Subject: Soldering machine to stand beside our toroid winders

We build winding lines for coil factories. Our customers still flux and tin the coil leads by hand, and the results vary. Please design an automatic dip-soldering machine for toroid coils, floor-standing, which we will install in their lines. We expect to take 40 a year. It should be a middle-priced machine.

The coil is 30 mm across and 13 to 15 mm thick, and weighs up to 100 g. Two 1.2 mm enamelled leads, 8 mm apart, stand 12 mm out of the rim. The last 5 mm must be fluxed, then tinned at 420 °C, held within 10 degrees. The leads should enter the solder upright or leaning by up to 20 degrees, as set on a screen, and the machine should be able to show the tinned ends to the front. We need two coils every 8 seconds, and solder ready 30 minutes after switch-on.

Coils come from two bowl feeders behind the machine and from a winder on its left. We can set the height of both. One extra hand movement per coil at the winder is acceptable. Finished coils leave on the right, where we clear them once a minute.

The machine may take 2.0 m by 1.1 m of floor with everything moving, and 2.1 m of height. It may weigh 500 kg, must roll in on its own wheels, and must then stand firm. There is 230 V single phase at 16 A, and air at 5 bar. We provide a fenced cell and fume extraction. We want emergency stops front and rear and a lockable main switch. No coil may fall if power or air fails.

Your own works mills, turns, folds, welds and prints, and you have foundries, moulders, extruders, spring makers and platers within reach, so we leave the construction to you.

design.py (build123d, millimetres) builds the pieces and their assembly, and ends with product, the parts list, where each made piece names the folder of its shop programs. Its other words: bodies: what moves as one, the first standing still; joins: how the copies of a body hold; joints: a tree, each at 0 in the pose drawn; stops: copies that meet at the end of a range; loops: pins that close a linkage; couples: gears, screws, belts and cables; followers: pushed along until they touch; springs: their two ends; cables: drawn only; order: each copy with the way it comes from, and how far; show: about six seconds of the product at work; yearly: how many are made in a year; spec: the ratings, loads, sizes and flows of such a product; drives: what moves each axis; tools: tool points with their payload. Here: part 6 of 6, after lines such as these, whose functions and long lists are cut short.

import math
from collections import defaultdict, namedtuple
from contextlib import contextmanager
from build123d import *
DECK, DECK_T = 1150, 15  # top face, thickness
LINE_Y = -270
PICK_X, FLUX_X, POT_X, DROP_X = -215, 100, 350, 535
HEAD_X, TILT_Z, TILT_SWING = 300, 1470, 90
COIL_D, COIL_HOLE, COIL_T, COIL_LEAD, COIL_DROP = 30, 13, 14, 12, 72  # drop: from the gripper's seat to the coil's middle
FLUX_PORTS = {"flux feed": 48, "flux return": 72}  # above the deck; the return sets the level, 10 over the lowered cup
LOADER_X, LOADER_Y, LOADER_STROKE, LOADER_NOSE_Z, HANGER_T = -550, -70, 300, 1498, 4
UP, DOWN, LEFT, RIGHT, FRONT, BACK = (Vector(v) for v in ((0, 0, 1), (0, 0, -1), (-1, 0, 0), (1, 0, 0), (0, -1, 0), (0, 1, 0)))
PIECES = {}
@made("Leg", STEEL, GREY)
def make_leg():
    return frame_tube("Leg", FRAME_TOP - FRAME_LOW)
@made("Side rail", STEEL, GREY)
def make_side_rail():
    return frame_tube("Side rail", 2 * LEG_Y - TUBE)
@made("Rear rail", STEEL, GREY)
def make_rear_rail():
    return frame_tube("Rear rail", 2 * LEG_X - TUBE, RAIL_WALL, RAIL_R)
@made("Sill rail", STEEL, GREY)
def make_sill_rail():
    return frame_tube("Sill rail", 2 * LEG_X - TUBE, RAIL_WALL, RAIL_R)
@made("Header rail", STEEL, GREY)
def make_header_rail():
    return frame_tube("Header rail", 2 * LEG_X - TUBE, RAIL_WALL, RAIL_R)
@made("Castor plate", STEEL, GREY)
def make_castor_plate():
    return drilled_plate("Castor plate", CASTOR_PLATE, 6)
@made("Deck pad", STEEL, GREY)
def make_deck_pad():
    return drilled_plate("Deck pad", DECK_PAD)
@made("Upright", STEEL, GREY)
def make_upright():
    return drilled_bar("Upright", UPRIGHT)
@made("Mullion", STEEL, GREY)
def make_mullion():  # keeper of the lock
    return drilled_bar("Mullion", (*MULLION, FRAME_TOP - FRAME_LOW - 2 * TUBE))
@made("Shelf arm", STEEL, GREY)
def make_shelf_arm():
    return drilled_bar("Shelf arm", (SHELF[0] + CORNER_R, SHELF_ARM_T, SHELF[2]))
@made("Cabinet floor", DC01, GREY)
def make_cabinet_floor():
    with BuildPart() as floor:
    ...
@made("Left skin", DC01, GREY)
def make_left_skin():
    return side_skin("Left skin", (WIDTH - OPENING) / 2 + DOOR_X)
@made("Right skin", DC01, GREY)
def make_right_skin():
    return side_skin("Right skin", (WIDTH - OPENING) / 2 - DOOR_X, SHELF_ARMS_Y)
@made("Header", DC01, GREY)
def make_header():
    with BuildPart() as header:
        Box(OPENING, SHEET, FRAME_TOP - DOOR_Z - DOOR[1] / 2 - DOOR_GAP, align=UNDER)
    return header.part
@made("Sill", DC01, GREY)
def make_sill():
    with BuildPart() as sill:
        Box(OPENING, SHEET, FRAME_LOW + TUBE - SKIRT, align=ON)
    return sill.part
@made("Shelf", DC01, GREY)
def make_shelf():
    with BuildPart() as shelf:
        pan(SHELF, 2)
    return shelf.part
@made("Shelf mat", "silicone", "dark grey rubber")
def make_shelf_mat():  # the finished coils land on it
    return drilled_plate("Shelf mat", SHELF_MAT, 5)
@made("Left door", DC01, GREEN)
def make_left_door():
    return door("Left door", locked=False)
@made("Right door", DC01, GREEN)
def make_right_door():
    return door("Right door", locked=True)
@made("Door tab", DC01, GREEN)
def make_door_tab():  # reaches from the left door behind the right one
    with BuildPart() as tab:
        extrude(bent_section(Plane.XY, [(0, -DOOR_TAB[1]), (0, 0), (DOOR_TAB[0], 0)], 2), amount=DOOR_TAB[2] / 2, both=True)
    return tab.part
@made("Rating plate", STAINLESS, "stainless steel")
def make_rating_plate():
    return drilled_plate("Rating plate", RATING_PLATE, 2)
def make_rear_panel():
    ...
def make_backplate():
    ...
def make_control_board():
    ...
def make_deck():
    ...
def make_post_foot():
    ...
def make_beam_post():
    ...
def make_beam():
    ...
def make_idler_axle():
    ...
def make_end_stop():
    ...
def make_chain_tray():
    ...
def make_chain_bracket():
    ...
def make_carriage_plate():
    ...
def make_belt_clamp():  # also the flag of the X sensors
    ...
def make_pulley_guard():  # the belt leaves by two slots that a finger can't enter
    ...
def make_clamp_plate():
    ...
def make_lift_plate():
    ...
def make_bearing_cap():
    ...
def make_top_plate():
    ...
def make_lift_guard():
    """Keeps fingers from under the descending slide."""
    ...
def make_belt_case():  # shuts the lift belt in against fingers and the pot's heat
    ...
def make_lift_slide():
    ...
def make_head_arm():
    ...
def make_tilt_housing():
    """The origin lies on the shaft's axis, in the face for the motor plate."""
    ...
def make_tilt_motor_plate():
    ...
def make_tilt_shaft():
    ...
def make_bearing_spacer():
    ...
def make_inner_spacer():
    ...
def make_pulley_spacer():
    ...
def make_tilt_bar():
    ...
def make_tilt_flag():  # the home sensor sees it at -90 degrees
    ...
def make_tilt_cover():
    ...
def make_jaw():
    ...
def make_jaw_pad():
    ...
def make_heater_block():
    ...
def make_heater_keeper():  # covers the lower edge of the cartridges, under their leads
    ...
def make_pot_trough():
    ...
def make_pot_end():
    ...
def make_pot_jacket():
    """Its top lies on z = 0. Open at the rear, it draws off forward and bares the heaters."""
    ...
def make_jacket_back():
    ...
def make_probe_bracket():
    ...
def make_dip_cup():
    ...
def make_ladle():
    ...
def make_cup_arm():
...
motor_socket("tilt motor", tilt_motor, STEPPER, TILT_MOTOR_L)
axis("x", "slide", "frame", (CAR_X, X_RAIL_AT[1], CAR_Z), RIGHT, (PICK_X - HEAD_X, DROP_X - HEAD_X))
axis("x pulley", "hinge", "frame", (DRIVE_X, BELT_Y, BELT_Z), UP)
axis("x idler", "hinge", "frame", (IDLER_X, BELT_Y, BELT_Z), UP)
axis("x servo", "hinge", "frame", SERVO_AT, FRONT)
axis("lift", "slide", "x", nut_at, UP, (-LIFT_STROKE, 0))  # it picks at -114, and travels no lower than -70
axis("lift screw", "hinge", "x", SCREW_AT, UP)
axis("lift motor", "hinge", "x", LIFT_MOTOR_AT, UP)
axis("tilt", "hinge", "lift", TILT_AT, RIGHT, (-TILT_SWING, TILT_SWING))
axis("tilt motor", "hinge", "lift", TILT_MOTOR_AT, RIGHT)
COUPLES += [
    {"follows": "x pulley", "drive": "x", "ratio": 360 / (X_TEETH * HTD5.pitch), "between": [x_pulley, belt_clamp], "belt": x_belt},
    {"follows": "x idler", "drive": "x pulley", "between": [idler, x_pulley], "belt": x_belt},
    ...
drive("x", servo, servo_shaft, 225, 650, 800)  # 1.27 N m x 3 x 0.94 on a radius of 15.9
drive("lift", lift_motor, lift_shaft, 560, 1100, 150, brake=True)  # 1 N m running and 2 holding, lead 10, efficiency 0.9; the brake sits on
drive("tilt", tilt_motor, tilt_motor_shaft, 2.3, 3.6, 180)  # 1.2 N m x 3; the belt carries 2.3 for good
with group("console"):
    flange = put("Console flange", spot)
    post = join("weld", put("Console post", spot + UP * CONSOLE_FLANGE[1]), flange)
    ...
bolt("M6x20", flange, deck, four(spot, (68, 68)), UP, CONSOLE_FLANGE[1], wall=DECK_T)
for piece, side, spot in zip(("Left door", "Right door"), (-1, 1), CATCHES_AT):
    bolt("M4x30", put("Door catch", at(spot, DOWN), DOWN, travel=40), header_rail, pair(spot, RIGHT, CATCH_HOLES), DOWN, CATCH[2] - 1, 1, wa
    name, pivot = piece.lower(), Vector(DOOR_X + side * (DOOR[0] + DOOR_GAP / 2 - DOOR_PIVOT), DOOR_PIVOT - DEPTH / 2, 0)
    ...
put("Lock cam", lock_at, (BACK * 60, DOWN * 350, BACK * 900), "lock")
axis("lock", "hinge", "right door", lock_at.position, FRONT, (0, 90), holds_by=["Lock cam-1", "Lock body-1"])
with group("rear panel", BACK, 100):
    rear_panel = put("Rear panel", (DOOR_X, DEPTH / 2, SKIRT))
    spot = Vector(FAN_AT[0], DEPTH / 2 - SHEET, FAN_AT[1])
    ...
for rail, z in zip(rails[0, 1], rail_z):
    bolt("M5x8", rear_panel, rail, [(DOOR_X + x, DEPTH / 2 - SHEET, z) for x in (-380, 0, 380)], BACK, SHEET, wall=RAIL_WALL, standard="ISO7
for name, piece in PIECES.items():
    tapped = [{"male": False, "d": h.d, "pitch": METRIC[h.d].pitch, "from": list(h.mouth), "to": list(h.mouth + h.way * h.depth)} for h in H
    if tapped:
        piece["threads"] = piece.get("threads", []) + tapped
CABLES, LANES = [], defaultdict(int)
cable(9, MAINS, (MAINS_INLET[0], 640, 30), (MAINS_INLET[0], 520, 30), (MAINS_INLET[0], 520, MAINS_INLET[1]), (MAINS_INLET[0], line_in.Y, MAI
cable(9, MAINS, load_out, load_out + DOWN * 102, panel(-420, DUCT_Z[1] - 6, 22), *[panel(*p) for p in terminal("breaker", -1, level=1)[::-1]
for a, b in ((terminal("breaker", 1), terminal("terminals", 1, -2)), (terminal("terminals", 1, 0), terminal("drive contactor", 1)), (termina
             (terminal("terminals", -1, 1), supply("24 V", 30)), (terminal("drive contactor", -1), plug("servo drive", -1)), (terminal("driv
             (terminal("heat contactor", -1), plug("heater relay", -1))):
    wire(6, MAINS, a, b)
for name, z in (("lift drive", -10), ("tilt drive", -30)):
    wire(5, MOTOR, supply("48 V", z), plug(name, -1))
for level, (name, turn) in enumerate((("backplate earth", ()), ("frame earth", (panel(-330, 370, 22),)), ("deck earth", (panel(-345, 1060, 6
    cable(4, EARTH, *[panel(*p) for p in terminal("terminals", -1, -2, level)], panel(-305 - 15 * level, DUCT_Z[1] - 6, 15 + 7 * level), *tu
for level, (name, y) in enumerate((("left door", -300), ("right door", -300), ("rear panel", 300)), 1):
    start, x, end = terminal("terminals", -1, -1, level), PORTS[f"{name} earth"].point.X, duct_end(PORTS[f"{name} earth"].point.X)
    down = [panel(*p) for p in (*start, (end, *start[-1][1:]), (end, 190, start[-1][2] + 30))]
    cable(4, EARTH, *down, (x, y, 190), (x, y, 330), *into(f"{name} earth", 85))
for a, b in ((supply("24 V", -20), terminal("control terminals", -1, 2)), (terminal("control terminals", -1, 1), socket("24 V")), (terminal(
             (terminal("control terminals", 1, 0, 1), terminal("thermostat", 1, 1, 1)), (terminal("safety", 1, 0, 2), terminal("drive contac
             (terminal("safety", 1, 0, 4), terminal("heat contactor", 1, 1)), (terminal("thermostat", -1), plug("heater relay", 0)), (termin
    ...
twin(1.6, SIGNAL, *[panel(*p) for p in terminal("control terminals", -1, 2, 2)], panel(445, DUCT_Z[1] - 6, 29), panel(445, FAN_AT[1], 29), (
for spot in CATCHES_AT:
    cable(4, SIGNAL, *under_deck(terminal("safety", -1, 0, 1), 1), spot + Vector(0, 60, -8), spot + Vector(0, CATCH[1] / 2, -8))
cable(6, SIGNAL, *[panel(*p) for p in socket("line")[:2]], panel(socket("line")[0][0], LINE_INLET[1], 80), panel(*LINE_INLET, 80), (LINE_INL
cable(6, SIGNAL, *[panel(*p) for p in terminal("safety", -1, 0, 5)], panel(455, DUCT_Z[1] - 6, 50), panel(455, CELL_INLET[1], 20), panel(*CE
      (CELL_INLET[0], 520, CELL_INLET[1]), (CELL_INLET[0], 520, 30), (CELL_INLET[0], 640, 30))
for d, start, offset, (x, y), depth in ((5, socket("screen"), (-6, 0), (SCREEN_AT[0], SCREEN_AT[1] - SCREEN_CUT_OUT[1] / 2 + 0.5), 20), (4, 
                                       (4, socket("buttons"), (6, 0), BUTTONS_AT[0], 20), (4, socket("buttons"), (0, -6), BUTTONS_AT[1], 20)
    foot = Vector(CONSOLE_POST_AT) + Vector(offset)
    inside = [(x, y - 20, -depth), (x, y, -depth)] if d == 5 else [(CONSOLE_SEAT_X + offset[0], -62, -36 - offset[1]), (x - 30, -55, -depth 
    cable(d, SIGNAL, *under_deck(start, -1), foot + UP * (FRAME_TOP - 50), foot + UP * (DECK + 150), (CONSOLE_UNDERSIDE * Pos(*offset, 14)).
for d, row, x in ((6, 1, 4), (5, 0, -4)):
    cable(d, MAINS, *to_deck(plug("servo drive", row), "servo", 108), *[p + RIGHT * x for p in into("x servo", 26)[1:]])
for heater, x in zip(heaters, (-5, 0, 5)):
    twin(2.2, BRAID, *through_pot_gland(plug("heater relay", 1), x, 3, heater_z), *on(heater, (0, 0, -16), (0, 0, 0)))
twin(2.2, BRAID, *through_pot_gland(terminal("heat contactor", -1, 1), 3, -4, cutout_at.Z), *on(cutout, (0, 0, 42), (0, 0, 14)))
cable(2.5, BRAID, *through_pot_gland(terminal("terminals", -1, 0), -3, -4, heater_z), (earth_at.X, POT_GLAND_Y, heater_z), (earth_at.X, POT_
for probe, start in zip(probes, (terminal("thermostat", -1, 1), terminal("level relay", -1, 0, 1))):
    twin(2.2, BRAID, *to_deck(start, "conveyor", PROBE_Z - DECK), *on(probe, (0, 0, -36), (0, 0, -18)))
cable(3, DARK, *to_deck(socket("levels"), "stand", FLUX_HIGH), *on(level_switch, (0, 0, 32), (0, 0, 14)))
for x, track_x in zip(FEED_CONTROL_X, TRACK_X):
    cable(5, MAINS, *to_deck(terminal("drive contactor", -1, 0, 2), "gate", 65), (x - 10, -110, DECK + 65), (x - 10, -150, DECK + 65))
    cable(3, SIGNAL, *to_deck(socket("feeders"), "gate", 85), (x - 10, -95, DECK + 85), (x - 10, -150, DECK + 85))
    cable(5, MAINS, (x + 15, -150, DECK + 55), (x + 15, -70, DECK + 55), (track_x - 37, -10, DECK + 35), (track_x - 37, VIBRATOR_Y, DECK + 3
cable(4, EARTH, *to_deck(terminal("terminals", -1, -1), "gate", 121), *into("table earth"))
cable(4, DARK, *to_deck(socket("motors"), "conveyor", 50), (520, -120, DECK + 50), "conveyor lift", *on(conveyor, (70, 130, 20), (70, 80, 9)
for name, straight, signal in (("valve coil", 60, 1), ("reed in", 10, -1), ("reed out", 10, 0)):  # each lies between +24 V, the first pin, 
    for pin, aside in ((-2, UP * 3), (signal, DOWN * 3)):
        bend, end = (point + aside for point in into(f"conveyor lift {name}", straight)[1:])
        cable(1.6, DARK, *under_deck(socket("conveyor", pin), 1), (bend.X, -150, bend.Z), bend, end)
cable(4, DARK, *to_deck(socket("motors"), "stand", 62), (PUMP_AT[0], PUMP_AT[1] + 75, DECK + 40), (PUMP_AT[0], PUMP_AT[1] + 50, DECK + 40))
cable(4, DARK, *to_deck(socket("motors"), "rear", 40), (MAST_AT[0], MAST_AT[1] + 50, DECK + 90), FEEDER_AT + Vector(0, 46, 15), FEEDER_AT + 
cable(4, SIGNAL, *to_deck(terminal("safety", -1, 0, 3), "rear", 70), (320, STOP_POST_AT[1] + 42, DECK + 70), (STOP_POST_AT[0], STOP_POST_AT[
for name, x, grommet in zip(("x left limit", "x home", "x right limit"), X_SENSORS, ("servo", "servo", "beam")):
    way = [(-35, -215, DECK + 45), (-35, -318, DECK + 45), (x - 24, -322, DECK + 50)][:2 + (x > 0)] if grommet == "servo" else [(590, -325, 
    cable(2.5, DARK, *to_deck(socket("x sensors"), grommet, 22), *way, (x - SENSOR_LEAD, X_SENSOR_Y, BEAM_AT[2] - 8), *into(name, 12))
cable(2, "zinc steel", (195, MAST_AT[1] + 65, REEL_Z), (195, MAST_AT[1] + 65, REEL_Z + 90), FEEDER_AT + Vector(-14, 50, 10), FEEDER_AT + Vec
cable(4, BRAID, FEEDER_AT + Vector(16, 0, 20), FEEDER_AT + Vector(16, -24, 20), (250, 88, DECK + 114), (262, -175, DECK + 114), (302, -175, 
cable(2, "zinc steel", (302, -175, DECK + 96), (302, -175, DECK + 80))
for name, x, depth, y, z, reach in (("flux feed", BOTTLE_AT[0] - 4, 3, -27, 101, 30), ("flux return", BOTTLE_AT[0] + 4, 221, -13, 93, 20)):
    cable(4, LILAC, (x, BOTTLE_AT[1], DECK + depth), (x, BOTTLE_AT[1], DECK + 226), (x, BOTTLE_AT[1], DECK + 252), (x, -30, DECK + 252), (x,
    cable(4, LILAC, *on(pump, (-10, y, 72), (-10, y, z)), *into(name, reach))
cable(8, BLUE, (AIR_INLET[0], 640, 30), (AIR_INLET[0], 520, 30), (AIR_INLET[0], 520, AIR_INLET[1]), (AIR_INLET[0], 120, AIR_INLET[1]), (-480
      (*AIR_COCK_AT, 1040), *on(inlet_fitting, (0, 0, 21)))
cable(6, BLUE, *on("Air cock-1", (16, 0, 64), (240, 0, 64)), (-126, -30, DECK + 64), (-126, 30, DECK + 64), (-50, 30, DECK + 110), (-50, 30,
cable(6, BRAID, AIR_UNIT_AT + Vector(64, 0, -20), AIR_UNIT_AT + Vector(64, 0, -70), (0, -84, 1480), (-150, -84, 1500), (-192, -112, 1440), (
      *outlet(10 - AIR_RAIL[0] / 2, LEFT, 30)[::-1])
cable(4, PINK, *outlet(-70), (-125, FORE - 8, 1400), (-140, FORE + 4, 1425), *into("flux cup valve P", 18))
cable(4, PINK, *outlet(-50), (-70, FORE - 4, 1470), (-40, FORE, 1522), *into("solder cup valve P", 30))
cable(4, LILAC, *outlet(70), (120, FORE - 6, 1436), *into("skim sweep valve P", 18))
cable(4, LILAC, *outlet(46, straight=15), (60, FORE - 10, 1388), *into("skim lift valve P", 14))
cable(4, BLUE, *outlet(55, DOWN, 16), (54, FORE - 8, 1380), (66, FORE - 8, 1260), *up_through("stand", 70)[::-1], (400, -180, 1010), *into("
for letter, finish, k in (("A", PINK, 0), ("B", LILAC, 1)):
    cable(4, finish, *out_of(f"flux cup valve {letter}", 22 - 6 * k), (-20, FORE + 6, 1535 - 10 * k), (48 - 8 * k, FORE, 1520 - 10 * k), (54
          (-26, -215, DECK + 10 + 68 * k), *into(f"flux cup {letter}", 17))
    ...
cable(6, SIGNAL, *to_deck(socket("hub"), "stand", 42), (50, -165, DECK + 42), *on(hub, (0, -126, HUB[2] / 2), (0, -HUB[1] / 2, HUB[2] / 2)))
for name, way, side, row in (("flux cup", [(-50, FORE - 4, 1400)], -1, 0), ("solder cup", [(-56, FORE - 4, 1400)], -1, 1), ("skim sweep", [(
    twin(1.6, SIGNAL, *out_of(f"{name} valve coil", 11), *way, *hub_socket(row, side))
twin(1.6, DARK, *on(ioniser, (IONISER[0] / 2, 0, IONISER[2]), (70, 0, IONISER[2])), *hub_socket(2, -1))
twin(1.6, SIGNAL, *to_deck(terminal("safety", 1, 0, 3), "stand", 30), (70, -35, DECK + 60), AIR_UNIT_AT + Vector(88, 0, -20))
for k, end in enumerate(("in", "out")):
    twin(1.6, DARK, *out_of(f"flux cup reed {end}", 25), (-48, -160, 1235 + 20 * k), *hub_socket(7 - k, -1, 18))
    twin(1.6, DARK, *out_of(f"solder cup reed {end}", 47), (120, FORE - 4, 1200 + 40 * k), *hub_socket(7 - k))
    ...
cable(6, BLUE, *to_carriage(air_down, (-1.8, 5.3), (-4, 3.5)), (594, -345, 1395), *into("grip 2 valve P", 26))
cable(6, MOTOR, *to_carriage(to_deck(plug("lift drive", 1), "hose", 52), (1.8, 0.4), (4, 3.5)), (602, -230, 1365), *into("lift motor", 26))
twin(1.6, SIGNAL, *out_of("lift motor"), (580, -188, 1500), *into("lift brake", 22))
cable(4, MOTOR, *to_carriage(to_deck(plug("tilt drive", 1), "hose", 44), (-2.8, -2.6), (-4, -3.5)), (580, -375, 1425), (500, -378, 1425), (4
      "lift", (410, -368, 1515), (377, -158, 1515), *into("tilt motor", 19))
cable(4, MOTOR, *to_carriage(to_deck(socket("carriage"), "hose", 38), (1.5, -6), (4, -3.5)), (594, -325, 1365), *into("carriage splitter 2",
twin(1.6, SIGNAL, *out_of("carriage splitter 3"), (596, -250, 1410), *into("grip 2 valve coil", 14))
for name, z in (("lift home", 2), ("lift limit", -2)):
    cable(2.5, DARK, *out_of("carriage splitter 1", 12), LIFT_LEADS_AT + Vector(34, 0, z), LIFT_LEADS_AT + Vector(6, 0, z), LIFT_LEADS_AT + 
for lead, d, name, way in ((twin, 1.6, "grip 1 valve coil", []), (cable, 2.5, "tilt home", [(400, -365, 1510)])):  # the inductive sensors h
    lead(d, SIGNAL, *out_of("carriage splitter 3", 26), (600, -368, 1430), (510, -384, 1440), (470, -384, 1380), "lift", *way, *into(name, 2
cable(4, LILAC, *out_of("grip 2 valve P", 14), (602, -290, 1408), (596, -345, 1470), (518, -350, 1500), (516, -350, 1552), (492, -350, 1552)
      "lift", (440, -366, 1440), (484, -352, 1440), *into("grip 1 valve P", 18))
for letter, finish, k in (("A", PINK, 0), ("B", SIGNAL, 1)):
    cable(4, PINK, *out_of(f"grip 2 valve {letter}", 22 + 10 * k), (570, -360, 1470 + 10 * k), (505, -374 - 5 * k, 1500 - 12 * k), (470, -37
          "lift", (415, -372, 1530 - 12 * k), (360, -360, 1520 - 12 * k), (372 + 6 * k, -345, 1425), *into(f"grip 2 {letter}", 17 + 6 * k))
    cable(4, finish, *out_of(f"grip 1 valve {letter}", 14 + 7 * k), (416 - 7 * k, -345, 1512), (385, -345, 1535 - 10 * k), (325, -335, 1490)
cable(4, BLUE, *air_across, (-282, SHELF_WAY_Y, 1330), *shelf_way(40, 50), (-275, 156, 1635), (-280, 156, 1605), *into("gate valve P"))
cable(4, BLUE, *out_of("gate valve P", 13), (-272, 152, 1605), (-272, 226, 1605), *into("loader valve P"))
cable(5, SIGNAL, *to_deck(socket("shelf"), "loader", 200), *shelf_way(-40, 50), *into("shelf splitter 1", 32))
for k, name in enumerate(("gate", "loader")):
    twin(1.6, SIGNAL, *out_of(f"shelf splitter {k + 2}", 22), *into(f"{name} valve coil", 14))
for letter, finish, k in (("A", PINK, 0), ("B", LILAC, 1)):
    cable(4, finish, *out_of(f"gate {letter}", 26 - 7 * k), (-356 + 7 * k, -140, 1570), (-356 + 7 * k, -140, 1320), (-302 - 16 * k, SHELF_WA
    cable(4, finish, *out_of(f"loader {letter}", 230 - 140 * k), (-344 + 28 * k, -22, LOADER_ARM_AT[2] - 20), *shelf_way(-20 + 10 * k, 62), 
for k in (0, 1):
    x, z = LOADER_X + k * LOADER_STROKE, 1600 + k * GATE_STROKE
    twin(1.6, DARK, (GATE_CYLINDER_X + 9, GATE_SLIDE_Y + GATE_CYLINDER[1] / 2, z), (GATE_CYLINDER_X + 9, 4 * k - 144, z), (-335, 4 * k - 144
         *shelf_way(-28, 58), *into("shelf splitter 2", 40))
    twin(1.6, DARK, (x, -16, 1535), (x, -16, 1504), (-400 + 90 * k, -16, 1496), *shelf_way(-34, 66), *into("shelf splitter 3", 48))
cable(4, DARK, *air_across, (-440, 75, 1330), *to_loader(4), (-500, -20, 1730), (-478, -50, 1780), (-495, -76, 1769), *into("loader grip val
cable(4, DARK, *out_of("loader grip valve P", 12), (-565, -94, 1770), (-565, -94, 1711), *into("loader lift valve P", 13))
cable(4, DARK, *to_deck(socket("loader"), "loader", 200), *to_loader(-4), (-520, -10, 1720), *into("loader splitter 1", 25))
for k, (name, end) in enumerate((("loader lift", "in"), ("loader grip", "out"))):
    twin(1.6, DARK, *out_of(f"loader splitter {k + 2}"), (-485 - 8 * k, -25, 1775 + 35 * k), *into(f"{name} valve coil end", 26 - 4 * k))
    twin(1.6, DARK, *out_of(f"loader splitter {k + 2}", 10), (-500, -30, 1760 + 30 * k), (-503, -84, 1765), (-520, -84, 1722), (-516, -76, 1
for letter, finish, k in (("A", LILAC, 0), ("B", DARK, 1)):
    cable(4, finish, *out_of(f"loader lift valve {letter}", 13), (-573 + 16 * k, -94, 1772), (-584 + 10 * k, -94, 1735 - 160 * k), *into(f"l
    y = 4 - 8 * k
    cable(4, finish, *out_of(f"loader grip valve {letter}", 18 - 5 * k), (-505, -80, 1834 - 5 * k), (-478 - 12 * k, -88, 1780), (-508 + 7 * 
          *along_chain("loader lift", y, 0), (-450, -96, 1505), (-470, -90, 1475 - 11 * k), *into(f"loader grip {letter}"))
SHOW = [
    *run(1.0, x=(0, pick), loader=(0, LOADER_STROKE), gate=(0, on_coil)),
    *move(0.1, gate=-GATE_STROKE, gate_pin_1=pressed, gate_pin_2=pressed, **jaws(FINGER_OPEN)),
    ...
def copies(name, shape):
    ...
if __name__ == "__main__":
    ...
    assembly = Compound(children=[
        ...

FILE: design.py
        *copies("Rear panel", make_rear_panel()),  # Rear panel
        *copies("Backplate", make_backplate()),  # Backplate
        *copies("Control board", make_control_board()),  # Control board
        *copies("Deck", make_deck()),  # Deck
        *copies("Post foot", make_post_foot()),  # Post foot
        *copies("Beam post", make_beam_post()),  # Beam post
        *copies("Beam", make_beam()),  # Beam
        *copies("Idler axle", make_idler_axle()),  # Idler axle
        *copies("End stop", make_end_stop()),  # End stop
        *copies("Chain tray", make_chain_tray()),  # Chain tray
        *copies("Chain bracket", make_chain_bracket()),  # Chain bracket
        *copies("Carriage plate", make_carriage_plate()),  # Carriage plate
        *copies("Belt clamp", make_belt_clamp()),  # Belt clamp
        *copies("Pulley guard", make_pulley_guard()),  # Pulley guard
        *copies("Clamp plate", make_clamp_plate()),  # Clamp plate
        *copies("Lift plate", make_lift_plate()),  # Lift plate
        *copies("Bearing cap", make_bearing_cap()),  # Bearing cap
        *copies("Top plate", make_top_plate()),  # Top plate
        *copies("Lift guard", make_lift_guard()),  # Lift guard
        *copies("Belt case", make_belt_case()),  # Belt case
        *copies("Lift slide", make_lift_slide()),  # Lift slide
        *copies("Head arm", make_head_arm()),  # Head arm
        *copies("Tilt housing", make_tilt_housing()),  # Tilt housing
        *copies("Tilt motor plate", make_tilt_motor_plate()),  # Tilt motor plate
        *copies("Tilt shaft", make_tilt_shaft()),  # Tilt shaft
        *copies("Bearing spacer", make_bearing_spacer()),  # Bearing spacer
        *copies("Inner spacer", make_inner_spacer()),  # Inner spacer
        *copies("Pulley spacer", make_pulley_spacer()),  # Pulley spacer
        *copies("Tilt bar", make_tilt_bar()),  # Tilt bar
        *copies("Tilt flag", make_tilt_flag()),  # Tilt flag
        *copies("Tilt cover", make_tilt_cover()),  # Tilt cover
        *copies("Jaw", make_jaw()),  # Jaw
        *copies("Jaw pad", make_jaw_pad()),  # Jaw pad
        *copies("Heater block", make_heater_block()),  # Heater block
        *copies("Heater keeper", make_heater_keeper()),  # Heater keeper
        *copies("Pot trough", make_pot_trough()),  # Pot trough
        *copies("Pot end", make_pot_end()),  # Pot end
        *copies("Pot jacket", make_pot_jacket()),  # Pot jacket

        *copies("Jacket back", make_jacket_back()),  # Jacket back
        *copies("Probe bracket", make_probe_bracket()),  # Probe bracket
        *copies("Dip cup", make_dip_cup()),  # Dip cup
        *copies("Ladle", make_ladle()),  # Ladle
        *copies("Cup arm", make_cup_arm()),  # Cup arm
        *copies("Flux tank", make_flux_tank()),  # Flux tank
        *copies("Bottle holder", make_bottle_holder()),  # Bottle holder
        *copies("Skimmer block", make_skimmer_block()),  # Skimmer block
        *copies("Hinge block", make_hinge_block()),  # Hinge block
        *copies("Skimmer", make_skimmer()),  # Skimmer
        *copies("Dross tray", make_dross_tray()),  # Dross tray
        *copies("Tray side", make_tray_side()),  # Tray side
        *copies("Conveyor plate", make_conveyor_plate()),  # Conveyor plate
        *copies("Kerb", make_kerb()),  # Kerb
        *copies("Conveyor hanger", make_conveyor_hanger()),  # Conveyor hanger
        *copies("Feed track", make_feed_track()),  # Feed track
        *copies("Track stop", make_track_stop()),  # Track stop
        *copies("Coil carrier", make_coil_carrier()),  # Coil carrier
        *copies("Table leg", make_table_leg()),  # Table leg
        *copies("Gate table", make_gate_table()),  # Gate table
        *copies("Gate column", make_gate_column()),  # Gate column
        *copies("Gate top", make_gate_top()),  # Gate top
        *copies("Gate slide", make_gate_slide()),  # Gate slide
        *copies("Slide cap", make_slide_cap()),  # Slide cap
        *copies("Gate arm", make_gate_arm()),  # Gate arm
        *copies("Gate pin", make_gate_pin()),  # Gate pin
        *copies("Gate pad", make_gate_pad()),  # Gate pad
        *copies("Gate spring", make_gate_spring()),  # Gate spring
        *copies("Loader post", make_loader_post()),  # Loader post
        *copies("Loader arm", make_loader_arm()),  # Loader arm
        *copies("Loader plate", make_loader_plate()),  # Loader plate
        *copies("Loader cover", make_loader_cover()),  # Loader cover
        *copies("Loader hanger", make_loader_hanger()),  # Loader hanger
        *copies("Loader bracket", make_loader_bracket()),  # Loader bracket
        *copies("Valve shelf", make_valve_shelf()),  # Valve shelf
        *copies("Valve cover", make_valve_cover()),  # Valve cover
        *copies("Portal foot", make_portal_foot()),  # Portal foot
        *copies("Right portal post", make_right_portal_post()),  # Right portal post
        *copies("Left portal post", make_left_portal_post()),  # Left portal post
        *copies("Portal cap", make_portal_cap()),  # Portal cap
        *copies("Portal strip", make_portal_strip()),  # Portal strip
        *copies("Portal bar", make_portal_bar()),  # Portal bar
        *copies("Valve stand", make_valve_stand()),  # Valve stand
        *copies("Valve plate", make_valve_plate()),  # Valve plate
        *copies("Wire mast", make_wire_mast()),  # Wire mast
        *copies("Stop post", make_stop_post()),  # Stop post
        *copies("Console flange", make_console_flange()),  # Console flange
        *copies("Console post", make_console_post()),  # Console post
        *copies("Console seat", make_console_seat()),  # Console seat
        *copies("Console housing", make_console_housing()),  # Console housing
        *copies("Console back", make_console_back()),  # Console back
        *copies("Foot nut", make_foot_nut()),  # Foot nut
        *copies("Earth nut", make_earth_nut()),  # Earth nut
        *copies("Plate nut", make_plate_nut()),  # Plate nut
        *copies("Motor nut", make_motor_nut()),  # Motor nut
        *copies("Trough nut", make_trough_nut()),  # Trough nut
        *copies("Probe nut", make_probe_nut()),  # Probe nut
        *copies("Dowel", make_dowel()),  # Dowel
        *copies("Disc spring", make_disc_spring()),  # Disc spring
        *copies("Clinch nut", make_clinch_nut()),  # Clinch nut
        *copies("Earth stud", make_earth_stud()),  # Earth stud
        *copies("Trough stud", make_trough_stud()),  # Trough stud
        *copies("Key", make_key()),  # Key
        *copies("Cover spacer", make_cover_spacer()),  # Cover spacer
        *copies("Toothed washer", make_toothed_washer()),  # Toothed washer
        *copies("Axle washer", make_axle_washer()),  # Axle washer
        *copies("Idler washer", make_idler_washer()),  # Idler washer
        *copies("Gate screw", make_gate_screw()),  # Gate screw
        *copies("Skimmer pin", make_skimmer_pin()),  # Skimmer pin
        *copies("Inner ring 6001", make_inner_ring_6001()),  # Inner ring 6001
        *copies("Outer ring 6001", make_outer_ring_6001()),  # Outer ring 6001
        *copies("Inner ring 6000", make_inner_ring_6000()),  # Inner ring 6000
        *copies("Outer ring 6000", make_outer_ring_6000()),  # Outer ring 6000
        *copies("Inner ring 6900", make_inner_ring_6900()),  # Inner ring 6900
        *copies("Outer ring 6900", make_outer_ring_6900()),  # Outer ring 6900
        *copies("Levelling foot", make_levelling_foot()),  # Levelling foot
        *copies("Castor top", make_castor_top()),  # Castor top
        *copies("Castor fork", make_castor_fork()),  # Castor fork
        *copies("Castor wheel", make_castor_wheel()),  # Castor wheel
        *copies("Door pin", make_door_pin()),  # Door pin
        *copies("Door washer", make_door_washer()),  # Door washer
        *copies("Door spacer", make_door_spacer()),  # Door spacer
        *copies("Door catch", make_door_catch()),  # Door catch
        *copies("Door actuator", make_door_actuator()),  # Door actuator
        *copies("Lock body", make_lock_body()),  # Lock body
        *copies("Lock cam", make_lock_cam()),  # Lock cam
        *copies("Lock nut", make_lock_nut()),  # Lock nut
        *copies("Pocket frame", make_pocket_frame()),  # Pocket frame
        *copies("Pocket window", make_pocket_window()),  # Pocket window
        *copies("Grommet", make_grommet()),  # Grommet
        *copies("Pot gland", make_pot_gland()),  # Pot gland
        *copies("Pot gland nut", make_pot_gland_nut()),  # Pot gland nut
        *copies("Gland", make_gland()),  # Gland
        *copies("Gland nut", make_gland_nut()),  # Gland nut
        *copies("X rail", make_x_rail()),  # X rail
        *copies("X block", make_x_block()),  # X block
        *copies("Lift rail", make_lift_rail()),  # Lift rail
        *copies("Lift block", make_lift_block()),  # Lift block
        *copies("Gate rail", make_gate_rail()),  # Gate rail
        *copies("Gate block", make_gate_block()),  # Gate block
        *copies("X servo", make_x_servo()),  # X servo
        *copies("X servo shaft", make_x_servo_shaft()),  # X servo shaft
        *copies("Reducer", make_reducer()),  # Reducer
        *copies("Reducer output", make_reducer_output()),  # Reducer output
        *copies("Reducer input", make_reducer_input()),  # Reducer input
        *copies("Lift motor", make_lift_motor()),  # Lift motor
        *copies("Lift motor shaft", make_lift_motor_shaft()),  # Lift motor shaft
        *copies("Tilt motor", make_tilt_motor()),  # Tilt motor
        *copies("Tilt motor shaft", make_tilt_motor_shaft()),  # Tilt motor shaft
        *copies("Ball screw", make_ball_screw()),  # Ball screw
        *copies("Ball nut", make_ball_nut()),  # Ball nut
        *copies("Lift brake", make_lift_brake()),  # Lift brake
        *copies("Brake hub", make_brake_hub()),  # Brake hub
        *copies("Bearing nut", make_bearing_nut()),  # Bearing nut
        *copies("Buffer", make_buffer()),  # Buffer
        *copies("Bumper", make_bumper()),  # Bumper
        *copies("X pulley", make_x_pulley()),  # X pulley
        *copies("X idler", make_x_idler()),  # X idler
        *copies("Screw pulley", make_screw_pulley()),  # Screw pulley
        *copies("Lift motor pulley", make_lift_motor_pulley()),  # Lift motor pulley
        *copies("Tilt motor pulley", make_tilt_motor_pulley()),  # Tilt motor pulley
        *copies("Tilt pulley", make_tilt_pulley()),  # Tilt pulley
        *copies("X belt", make_x_belt()),  # X belt
        *copies("Lift belt", make_lift_belt()),  # Lift belt
        *copies("Tilt belt", make_tilt_belt()),  # Tilt belt
        *copies("Chain link", make_chain_link()),  # Chain link
        *copies("Chain end", make_chain_end()),  # Chain end
        *copies("Cup cylinder", make_cup_cylinder()),  # Cup cylinder
        *copies("Cup rods", make_cup_rods()),  # Cup rods
        *copies("Flux cylinder", make_flux_cylinder()),  # Flux cylinder
        *copies("Flux rods", make_flux_rods()),  # Flux rods
        *copies("Skim cylinder", make_skim_cylinder()),  # Skim cylinder
        *copies("Skim rods", make_skim_rods()),  # Skim rods
        *copies("Long cylinder", make_long_cylinder()),  # Long cylinder
        *copies("Long rods", make_long_rods()),  # Long rods
        *copies("Sweep cylinder", make_sweep_cylinder()),  # Sweep cylinder
        *copies("Sweep rods", make_sweep_rods()),  # Sweep rods
        *copies("Conveyor cylinder", make_conveyor_cylinder()),  # Conveyor cylinder
        *copies("Conveyor rods", make_conveyor_rods()),  # Conveyor rods
        *copies("Gate cylinder", make_gate_cylinder()),  # Gate cylinder
        *copies("Gate rod", make_gate_rod()),  # Gate rod
        *copies("Rodless cylinder", make_rodless_cylinder()),  # Rodless cylinder
        *copies("Rodless slider", make_rodless_slider()),  # Rodless slider
        *copies("Gripper", make_gripper()),  # Gripper
        *copies("Finger", make_finger()),  # Finger
        *copies("Elbow", make_elbow()),  # Elbow
        *copies("Flux elbow", make_flux_elbow()),  # Flux elbow
        *copies("Reed switch", make_reed_switch()),  # Reed switch
        *copies("Valve", make_valve()),  # Valve
        *copies("Valve coil", make_valve_coil()),  # Valve coil
        *copies("Air rail", make_air_rail()),  # Air rail
        *copies("Air nozzle", make_air_nozzle()),  # Air nozzle
        *copies("Air unit", make_air_unit()),  # Air unit
        *copies("Air unit knob", make_air_unit_knob()),  # Air unit knob
        *copies("Air cock", make_air_cock()),  # Air cock
        *copies("Cock nut", make_cock_nut()),  # Cock nut
        *copies("Inlet fitting", make_inlet_fitting()),  # Inlet fitting
        *copies("Heater", make_heater()),  # Heater
        *copies("Pot probe", make_pot_probe()),  # Pot probe
        *copies("Level probe", make_level_probe()),  # Level probe
        *copies("Pot cutout", make_pot_cutout()),  # Pot cutout
        *copies("Pot insulation", make_pot_insulation()),  # Pot insulation
        *copies("Rear insulation", make_rear_insulation()),  # Rear insulation
        *copies("Pot stud", make_pot_stud()),  # Pot stud
        *copies("Pot underlay", make_pot_underlay()),  # Pot underlay
        *copies("Flux pump", make_flux_pump()),  # Flux pump
        *copies("Flux bottle", make_flux_bottle()),  # Flux bottle
        *copies("Level switch", make_level_switch()),  # Level switch
        *copies("Vibrator", make_vibrator()),  # Vibrator
        *copies("Feed controller", make_feed_controller()),  # Feed controller
        *copies("Ioniser", make_ioniser()),  # Ioniser
        *copies("Fibre head", make_fibre_head()),  # Fibre head
        *copies("Sensor hub", make_sensor_hub()),  # Sensor hub
        *copies("Hub plug", make_hub_plug()),  # Hub plug
        *copies("Splitter", make_splitter()),  # Splitter
        *copies("Earth lug", make_earth_lug()),  # Earth lug
        *copies("Axis sensor", make_axis_sensor()),  # Axis sensor
        *copies("Conveyor frame", make_conveyor_frame()),  # Conveyor frame
        *copies("Conveyor roller", make_conveyor_roller()),  # Conveyor roller
        *copies("Conveyor belt", make_conveyor_belt()),  # Conveyor belt
        *copies("Wire feeder", make_wire_feeder()),  # Wire feeder
        *copies("Solder reel", make_solder_reel()),  # Solder reel
        *copies("Reel pin", make_reel_pin()),  # Reel pin
        *copies("Coil", make_coil()),  # Coil
        *copies("Screen", make_screen()),  # Screen
        *copies("Screen glass", make_screen_glass()),  # Screen glass
        *copies("Screen clamp", make_screen_clamp()),  # Screen clamp
        *copies("Stop switch", make_stop_switch()),  # Stop switch
        *copies("Stop head", make_stop_head()),  # Stop head
        *copies("Stop nut", make_stop_nut()),  # Stop nut
        *copies("Push button", make_push_button()),  # Push button
        *copies("Button nut", make_button_nut()),  # Button nut
        *copies("Rear stop box", make_rear_stop_box()),  # Rear stop box
        *copies("Rear stop head", make_rear_stop_head()),  # Rear stop head
        *copies("Fan", make_fan()),  # Fan
        *copies("DIN rail", make_din_rail()),  # DIN rail
        *copies("Wiring duct", make_wiring_duct()),  # Wiring duct
        *copies("Trunking", make_trunking()),  # Trunking
        *copies("Main switch", make_main_switch()),  # Main switch
        *copies("Switch plate", make_switch_plate()),  # Switch plate
        *copies("Switch handle", make_switch_handle()),  # Switch handle
        *copies("Breaker", make_breaker()),  # Breaker
        *copies("Contactor", make_contactor()),  # Contactor
        *copies("Safety relay", make_safety_relay()),  # Safety relay
        *copies("Temperature controller", make_temperature_controller()),  # Temperature controller
        *copies("Level relay", make_level_relay()),  # Level relay
        *copies("Terminals", make_terminals()),  # Terminals
        *copies("Servo drive", make_servo_drive()),  # Servo drive
        *copies("Stepper drive", make_stepper_drive()),  # Stepper drive
        *copies("Heater relay", make_heater_relay()),  # Heater relay
        *copies("Control supply", make_control_supply()),  # Control supply
        *copies("Stepper supply", make_stepper_supply()),  # Stepper supply
        *copies("Board spacer", make_board_spacer()),  # Board spacer
        *copies("Set screw M2x3", make_screw("ISO4026", 2, 3)),  # Set screw M2x3
        *copies("Set screw M4x5", make_screw("ISO4026", 4, 5)),  # Set screw M4x5
        *copies("Screw M3x8", make_screw("ISO4762", 3, 8)),  # Screw M3x8
        *copies("Screw M3x12", make_screw("ISO4762", 3, 12)),  # Screw M3x12
        *copies("Screw M3x16", make_screw("ISO4762", 3, 16)),  # Screw M3x16
        *copies("Screw M3x20", make_screw("ISO4762", 3, 20)),  # Screw M3x20
        *copies("Screw M3x25", make_screw("ISO4762", 3, 25)),  # Screw M3x25
        *copies("Screw M3x35", make_screw("ISO4762", 3, 35)),  # Screw M3x35
        *copies("Screw M4x6 A2", make_screw("ISO4762", 4, 6)),  # Screw M4x6 A2
        *copies("Screw M4x10", make_screw("ISO4762", 4, 10)),  # Screw M4x10
        *copies("Screw M4x12", make_screw("ISO4762", 4, 12)),  # Screw M4x12
        *copies("Screw M4x16", make_screw("ISO4762", 4, 16)),  # Screw M4x16
        *copies("Screw M4x20", make_screw("ISO4762", 4, 20)),  # Screw M4x20
        *copies("Screw M4x25", make_screw("ISO4762", 4, 25)),  # Screw M4x25
        *copies("Screw M4x30", make_screw("ISO4762", 4, 30)),  # Screw M4x30
        *copies("Screw M4x35", make_screw("ISO4762", 4, 35)),  # Screw M4x35
        *copies("Screw M4x40", make_screw("ISO4762", 4, 40)),  # Screw M4x40
        *copies("Screw M5x12", make_screw("ISO4762", 5, 12)),  # Screw M5x12
        *copies("Screw M5x16", make_screw("ISO4762", 5, 16)),  # Screw M5x16
        *copies("Screw M5x20", make_screw("ISO4762", 5, 20)),  # Screw M5x20
        *copies("Screw M5x25", make_screw("ISO4762", 5, 25)),  # Screw M5x25
        *copies("Screw M5x30", make_screw("ISO4762", 5, 30)),  # Screw M5x30
        *copies("Screw M5x45 A2", make_screw("ISO4762", 5, 45)),  # Screw M5x45 A2
        *copies("Screw M6x10", make_screw("ISO4762", 6, 10)),  # Screw M6x10
        *copies("Screw M6x16", make_screw("ISO4762", 6, 16)),  # Screw M6x16
        *copies("Screw M6x20", make_screw("ISO4762", 6, 20)),  # Screw M6x20
        *copies("Screw M6x25", make_screw("ISO4762", 6, 25)),  # Screw M6x25
        *copies("Screw M6x30", make_screw("ISO4762", 6, 30)),  # Screw M6x30
        *copies("Screw M8x16", make_screw("ISO4762", 8, 16)),  # Screw M8x16
        *copies("Screw M8x20", make_screw("ISO4762", 8, 20)),  # Screw M8x20
        *copies("Screw M8x25", make_screw("ISO4762", 8, 25)),  # Screw M8x25
        *copies("Screw M8x30", make_screw("ISO4762", 8, 30)),  # Screw M8x30
        *copies("Button screw M3x6", make_screw("ISO7380", 3, 6)),  # Button screw M3x6
        *copies("Button screw M3x8", make_screw("ISO7380", 3, 8)),  # Button screw M3x8
        *copies("Button screw M3x10", make_screw("ISO7380", 3, 10)),  # Button screw M3x10
        *copies("Button screw M4x5", make_screw("ISO7380", 4, 5)),  # Button screw M4x5
        *copies("Button screw M4x6", make_screw("ISO7380", 4, 6)),  # Button screw M4x6
        *copies("Button screw M4x8", make_screw("ISO7380", 4, 8)),  # Button screw M4x8
        *copies("Button screw M4x8 A2", make_screw("ISO7380", 4, 8)),  # Button screw M4x8 A2
        *copies("Button screw M4x10", make_screw("ISO7380", 4, 10)),  # Button screw M4x10
        *copies("Button screw M4x12", make_screw("ISO7380", 4, 12)),  # Button screw M4x12
        *copies("Button screw M4x16", make_screw("ISO7380", 4, 16)),  # Button screw M4x16
        *copies("Button screw M5x8", make_screw("ISO7380", 5, 8)),  # Button screw M5x8
        *copies("Button screw M5x10 A2", make_screw("ISO7380", 5, 10)),  # Button screw M5x10 A2
        *copies("Button screw M5x10", make_screw("ISO7380", 5, 10)),  # Button screw M5x10
        *copies("Button screw M8x12", make_screw("ISO7380", 8, 12)),  # Button screw M8x12
        *copies("Button screw M10x25", make_screw("ISO7380", 10, 25)),  # Button screw M10x25
    ])

product = {
    "name": "Automatic toroid coil soldering machine",
    "yearly": 40,
    "pieces": PIECES,

    "bodies": {body: [copy for copy in BODY_OF if BODY_OF[copy] == body] for body in dict.fromkeys(BODY_OF.values())},
    "joins": JOINS,
    "joints": JOINTS,
    "stops": STOPS,
    "followers": FOLLOWERS,
    "springs": SPRINGS,
    "loops": LOOPS,
    "couples": COUPLES,
    "drives": DRIVES,
    "tools": [{"on": "Tilt bar-1", "at": [HEAD_X, LINE_Y, GRIP_AT[0].Z - COIL_DROP], "payload_kg": 0.2},
              {"on": "Gripper-1", "at": [LOADER_X, LOADER_Y, LOADER_NOSE_Z - HANGER_T - COIL_DROP], "payload_kg": 0.1}],
    # Rails
    #   230 V 16 A   mains cord -> main switch on the left side -> breaker -> terminals; earth to backplate, frame, deck, pot, gate table, doors and rear panel,
    #                each on a screw or stud of its own
    #   230 V drives drive contactor -> servo drive (2.8 A, 8.4 A peak), 48 V supply, both feed controllers -> vibrators (20 W each)
    #   230 V heat   heat contactor -> solid state relay -> three cartridges (6.5 A); the thermostat reads the probe in the solder and switches the relay;
    #                the cut-out and the safety relay lie in series with the contactor's coil
    #   48 V 7.3 A   stepper supply -> lift drive (4 A of 5.6), tilt drive (2.8 A of 5.6)
    #   24 V 6.5 A   control supply -> control terminals -> control board (2.5 A), safety relay, thermostat, level relay, contactor coils, fan
    #   24 V 0.8 A   socket "safety" -> a contact of the safety relay -> socket "safety" -> socket "motors"
    #   5 V 0.5 A    step-down converter on the control board -> its logic, and the drives' step inputs
    # Drivers and inputs
    #   X servo and its encoder      servo drive; two cables through the servo grommet; step and direction from the board's socket "x"
    #   lift motor, encoder, brake   lift drive; its brake output gets 24 V from the safety relay; one hybrid cable through trunking and X chain; socket "lift";
    #                                a Y connector at the motor leads on to the brake on the screw
    #   tilt motor                   tilt drive; one cable through trunking and X chain; socket "tilt"
    #   X home and limits            socket "x sensors", three leads
    #   lift, tilt sensors, grippers socket "carriage" -> X chain -> splitter on the lift plate
    #   cups, skimmer, their switches,
    #   fibres, ioniser              socket "hub" -> sensor hub on the valve stand
    #   gate and loader              socket "shelf" -> splitter under the valve cover; socket "loader" -> loader chain -> splitter on the loader plate
    #   conveyor, pump, wire feeder  socket "motors", three leads
    #   conveyor lift, its switches  socket "conveyor"
    #   feed controllers, run        socket "feeders"
    #   solder and flux levels       level relay and level switch, socket "levels"; they end the wire feed and stop the pump
    #   winder and bowls             socket "line", through the rear panel: coil ready, coil taken, bowls run
    #   thermostat                   socket "heat": RS-485, by which the screen reads, sets and switches the pot, and the "bath hot" contact
    #   screen, start and stop keys  sockets "screen" (RS-485) and "buttons", through the console's post
    #   both emergency stops, doors,
    #   contact of the cell's gate   safety relay, which drops both contactors, the small motors' 24 V, the brake and the dump valve,
    #                                and reports to socket "safety"; their springs keep the grippers shut
    "cables": CABLES,
    "order": ORDER,
    "show": SHOW,
    "spec": {"grams": 420000, "size": [None, None, 1840], "volts": 230, "watts": 3000, "hot": {f"Heater-{k}": 450 for k in (1, 2, 3)},
             "flows": [{"of": "flux", "bar": 0.5, "in": list(PORTS[name].point + LEFT), "out": [FLUX_X, LINE_Y + 27, DECK + z], "bore": 1.5} for name, z in FLUX_PORTS.items()]},
}
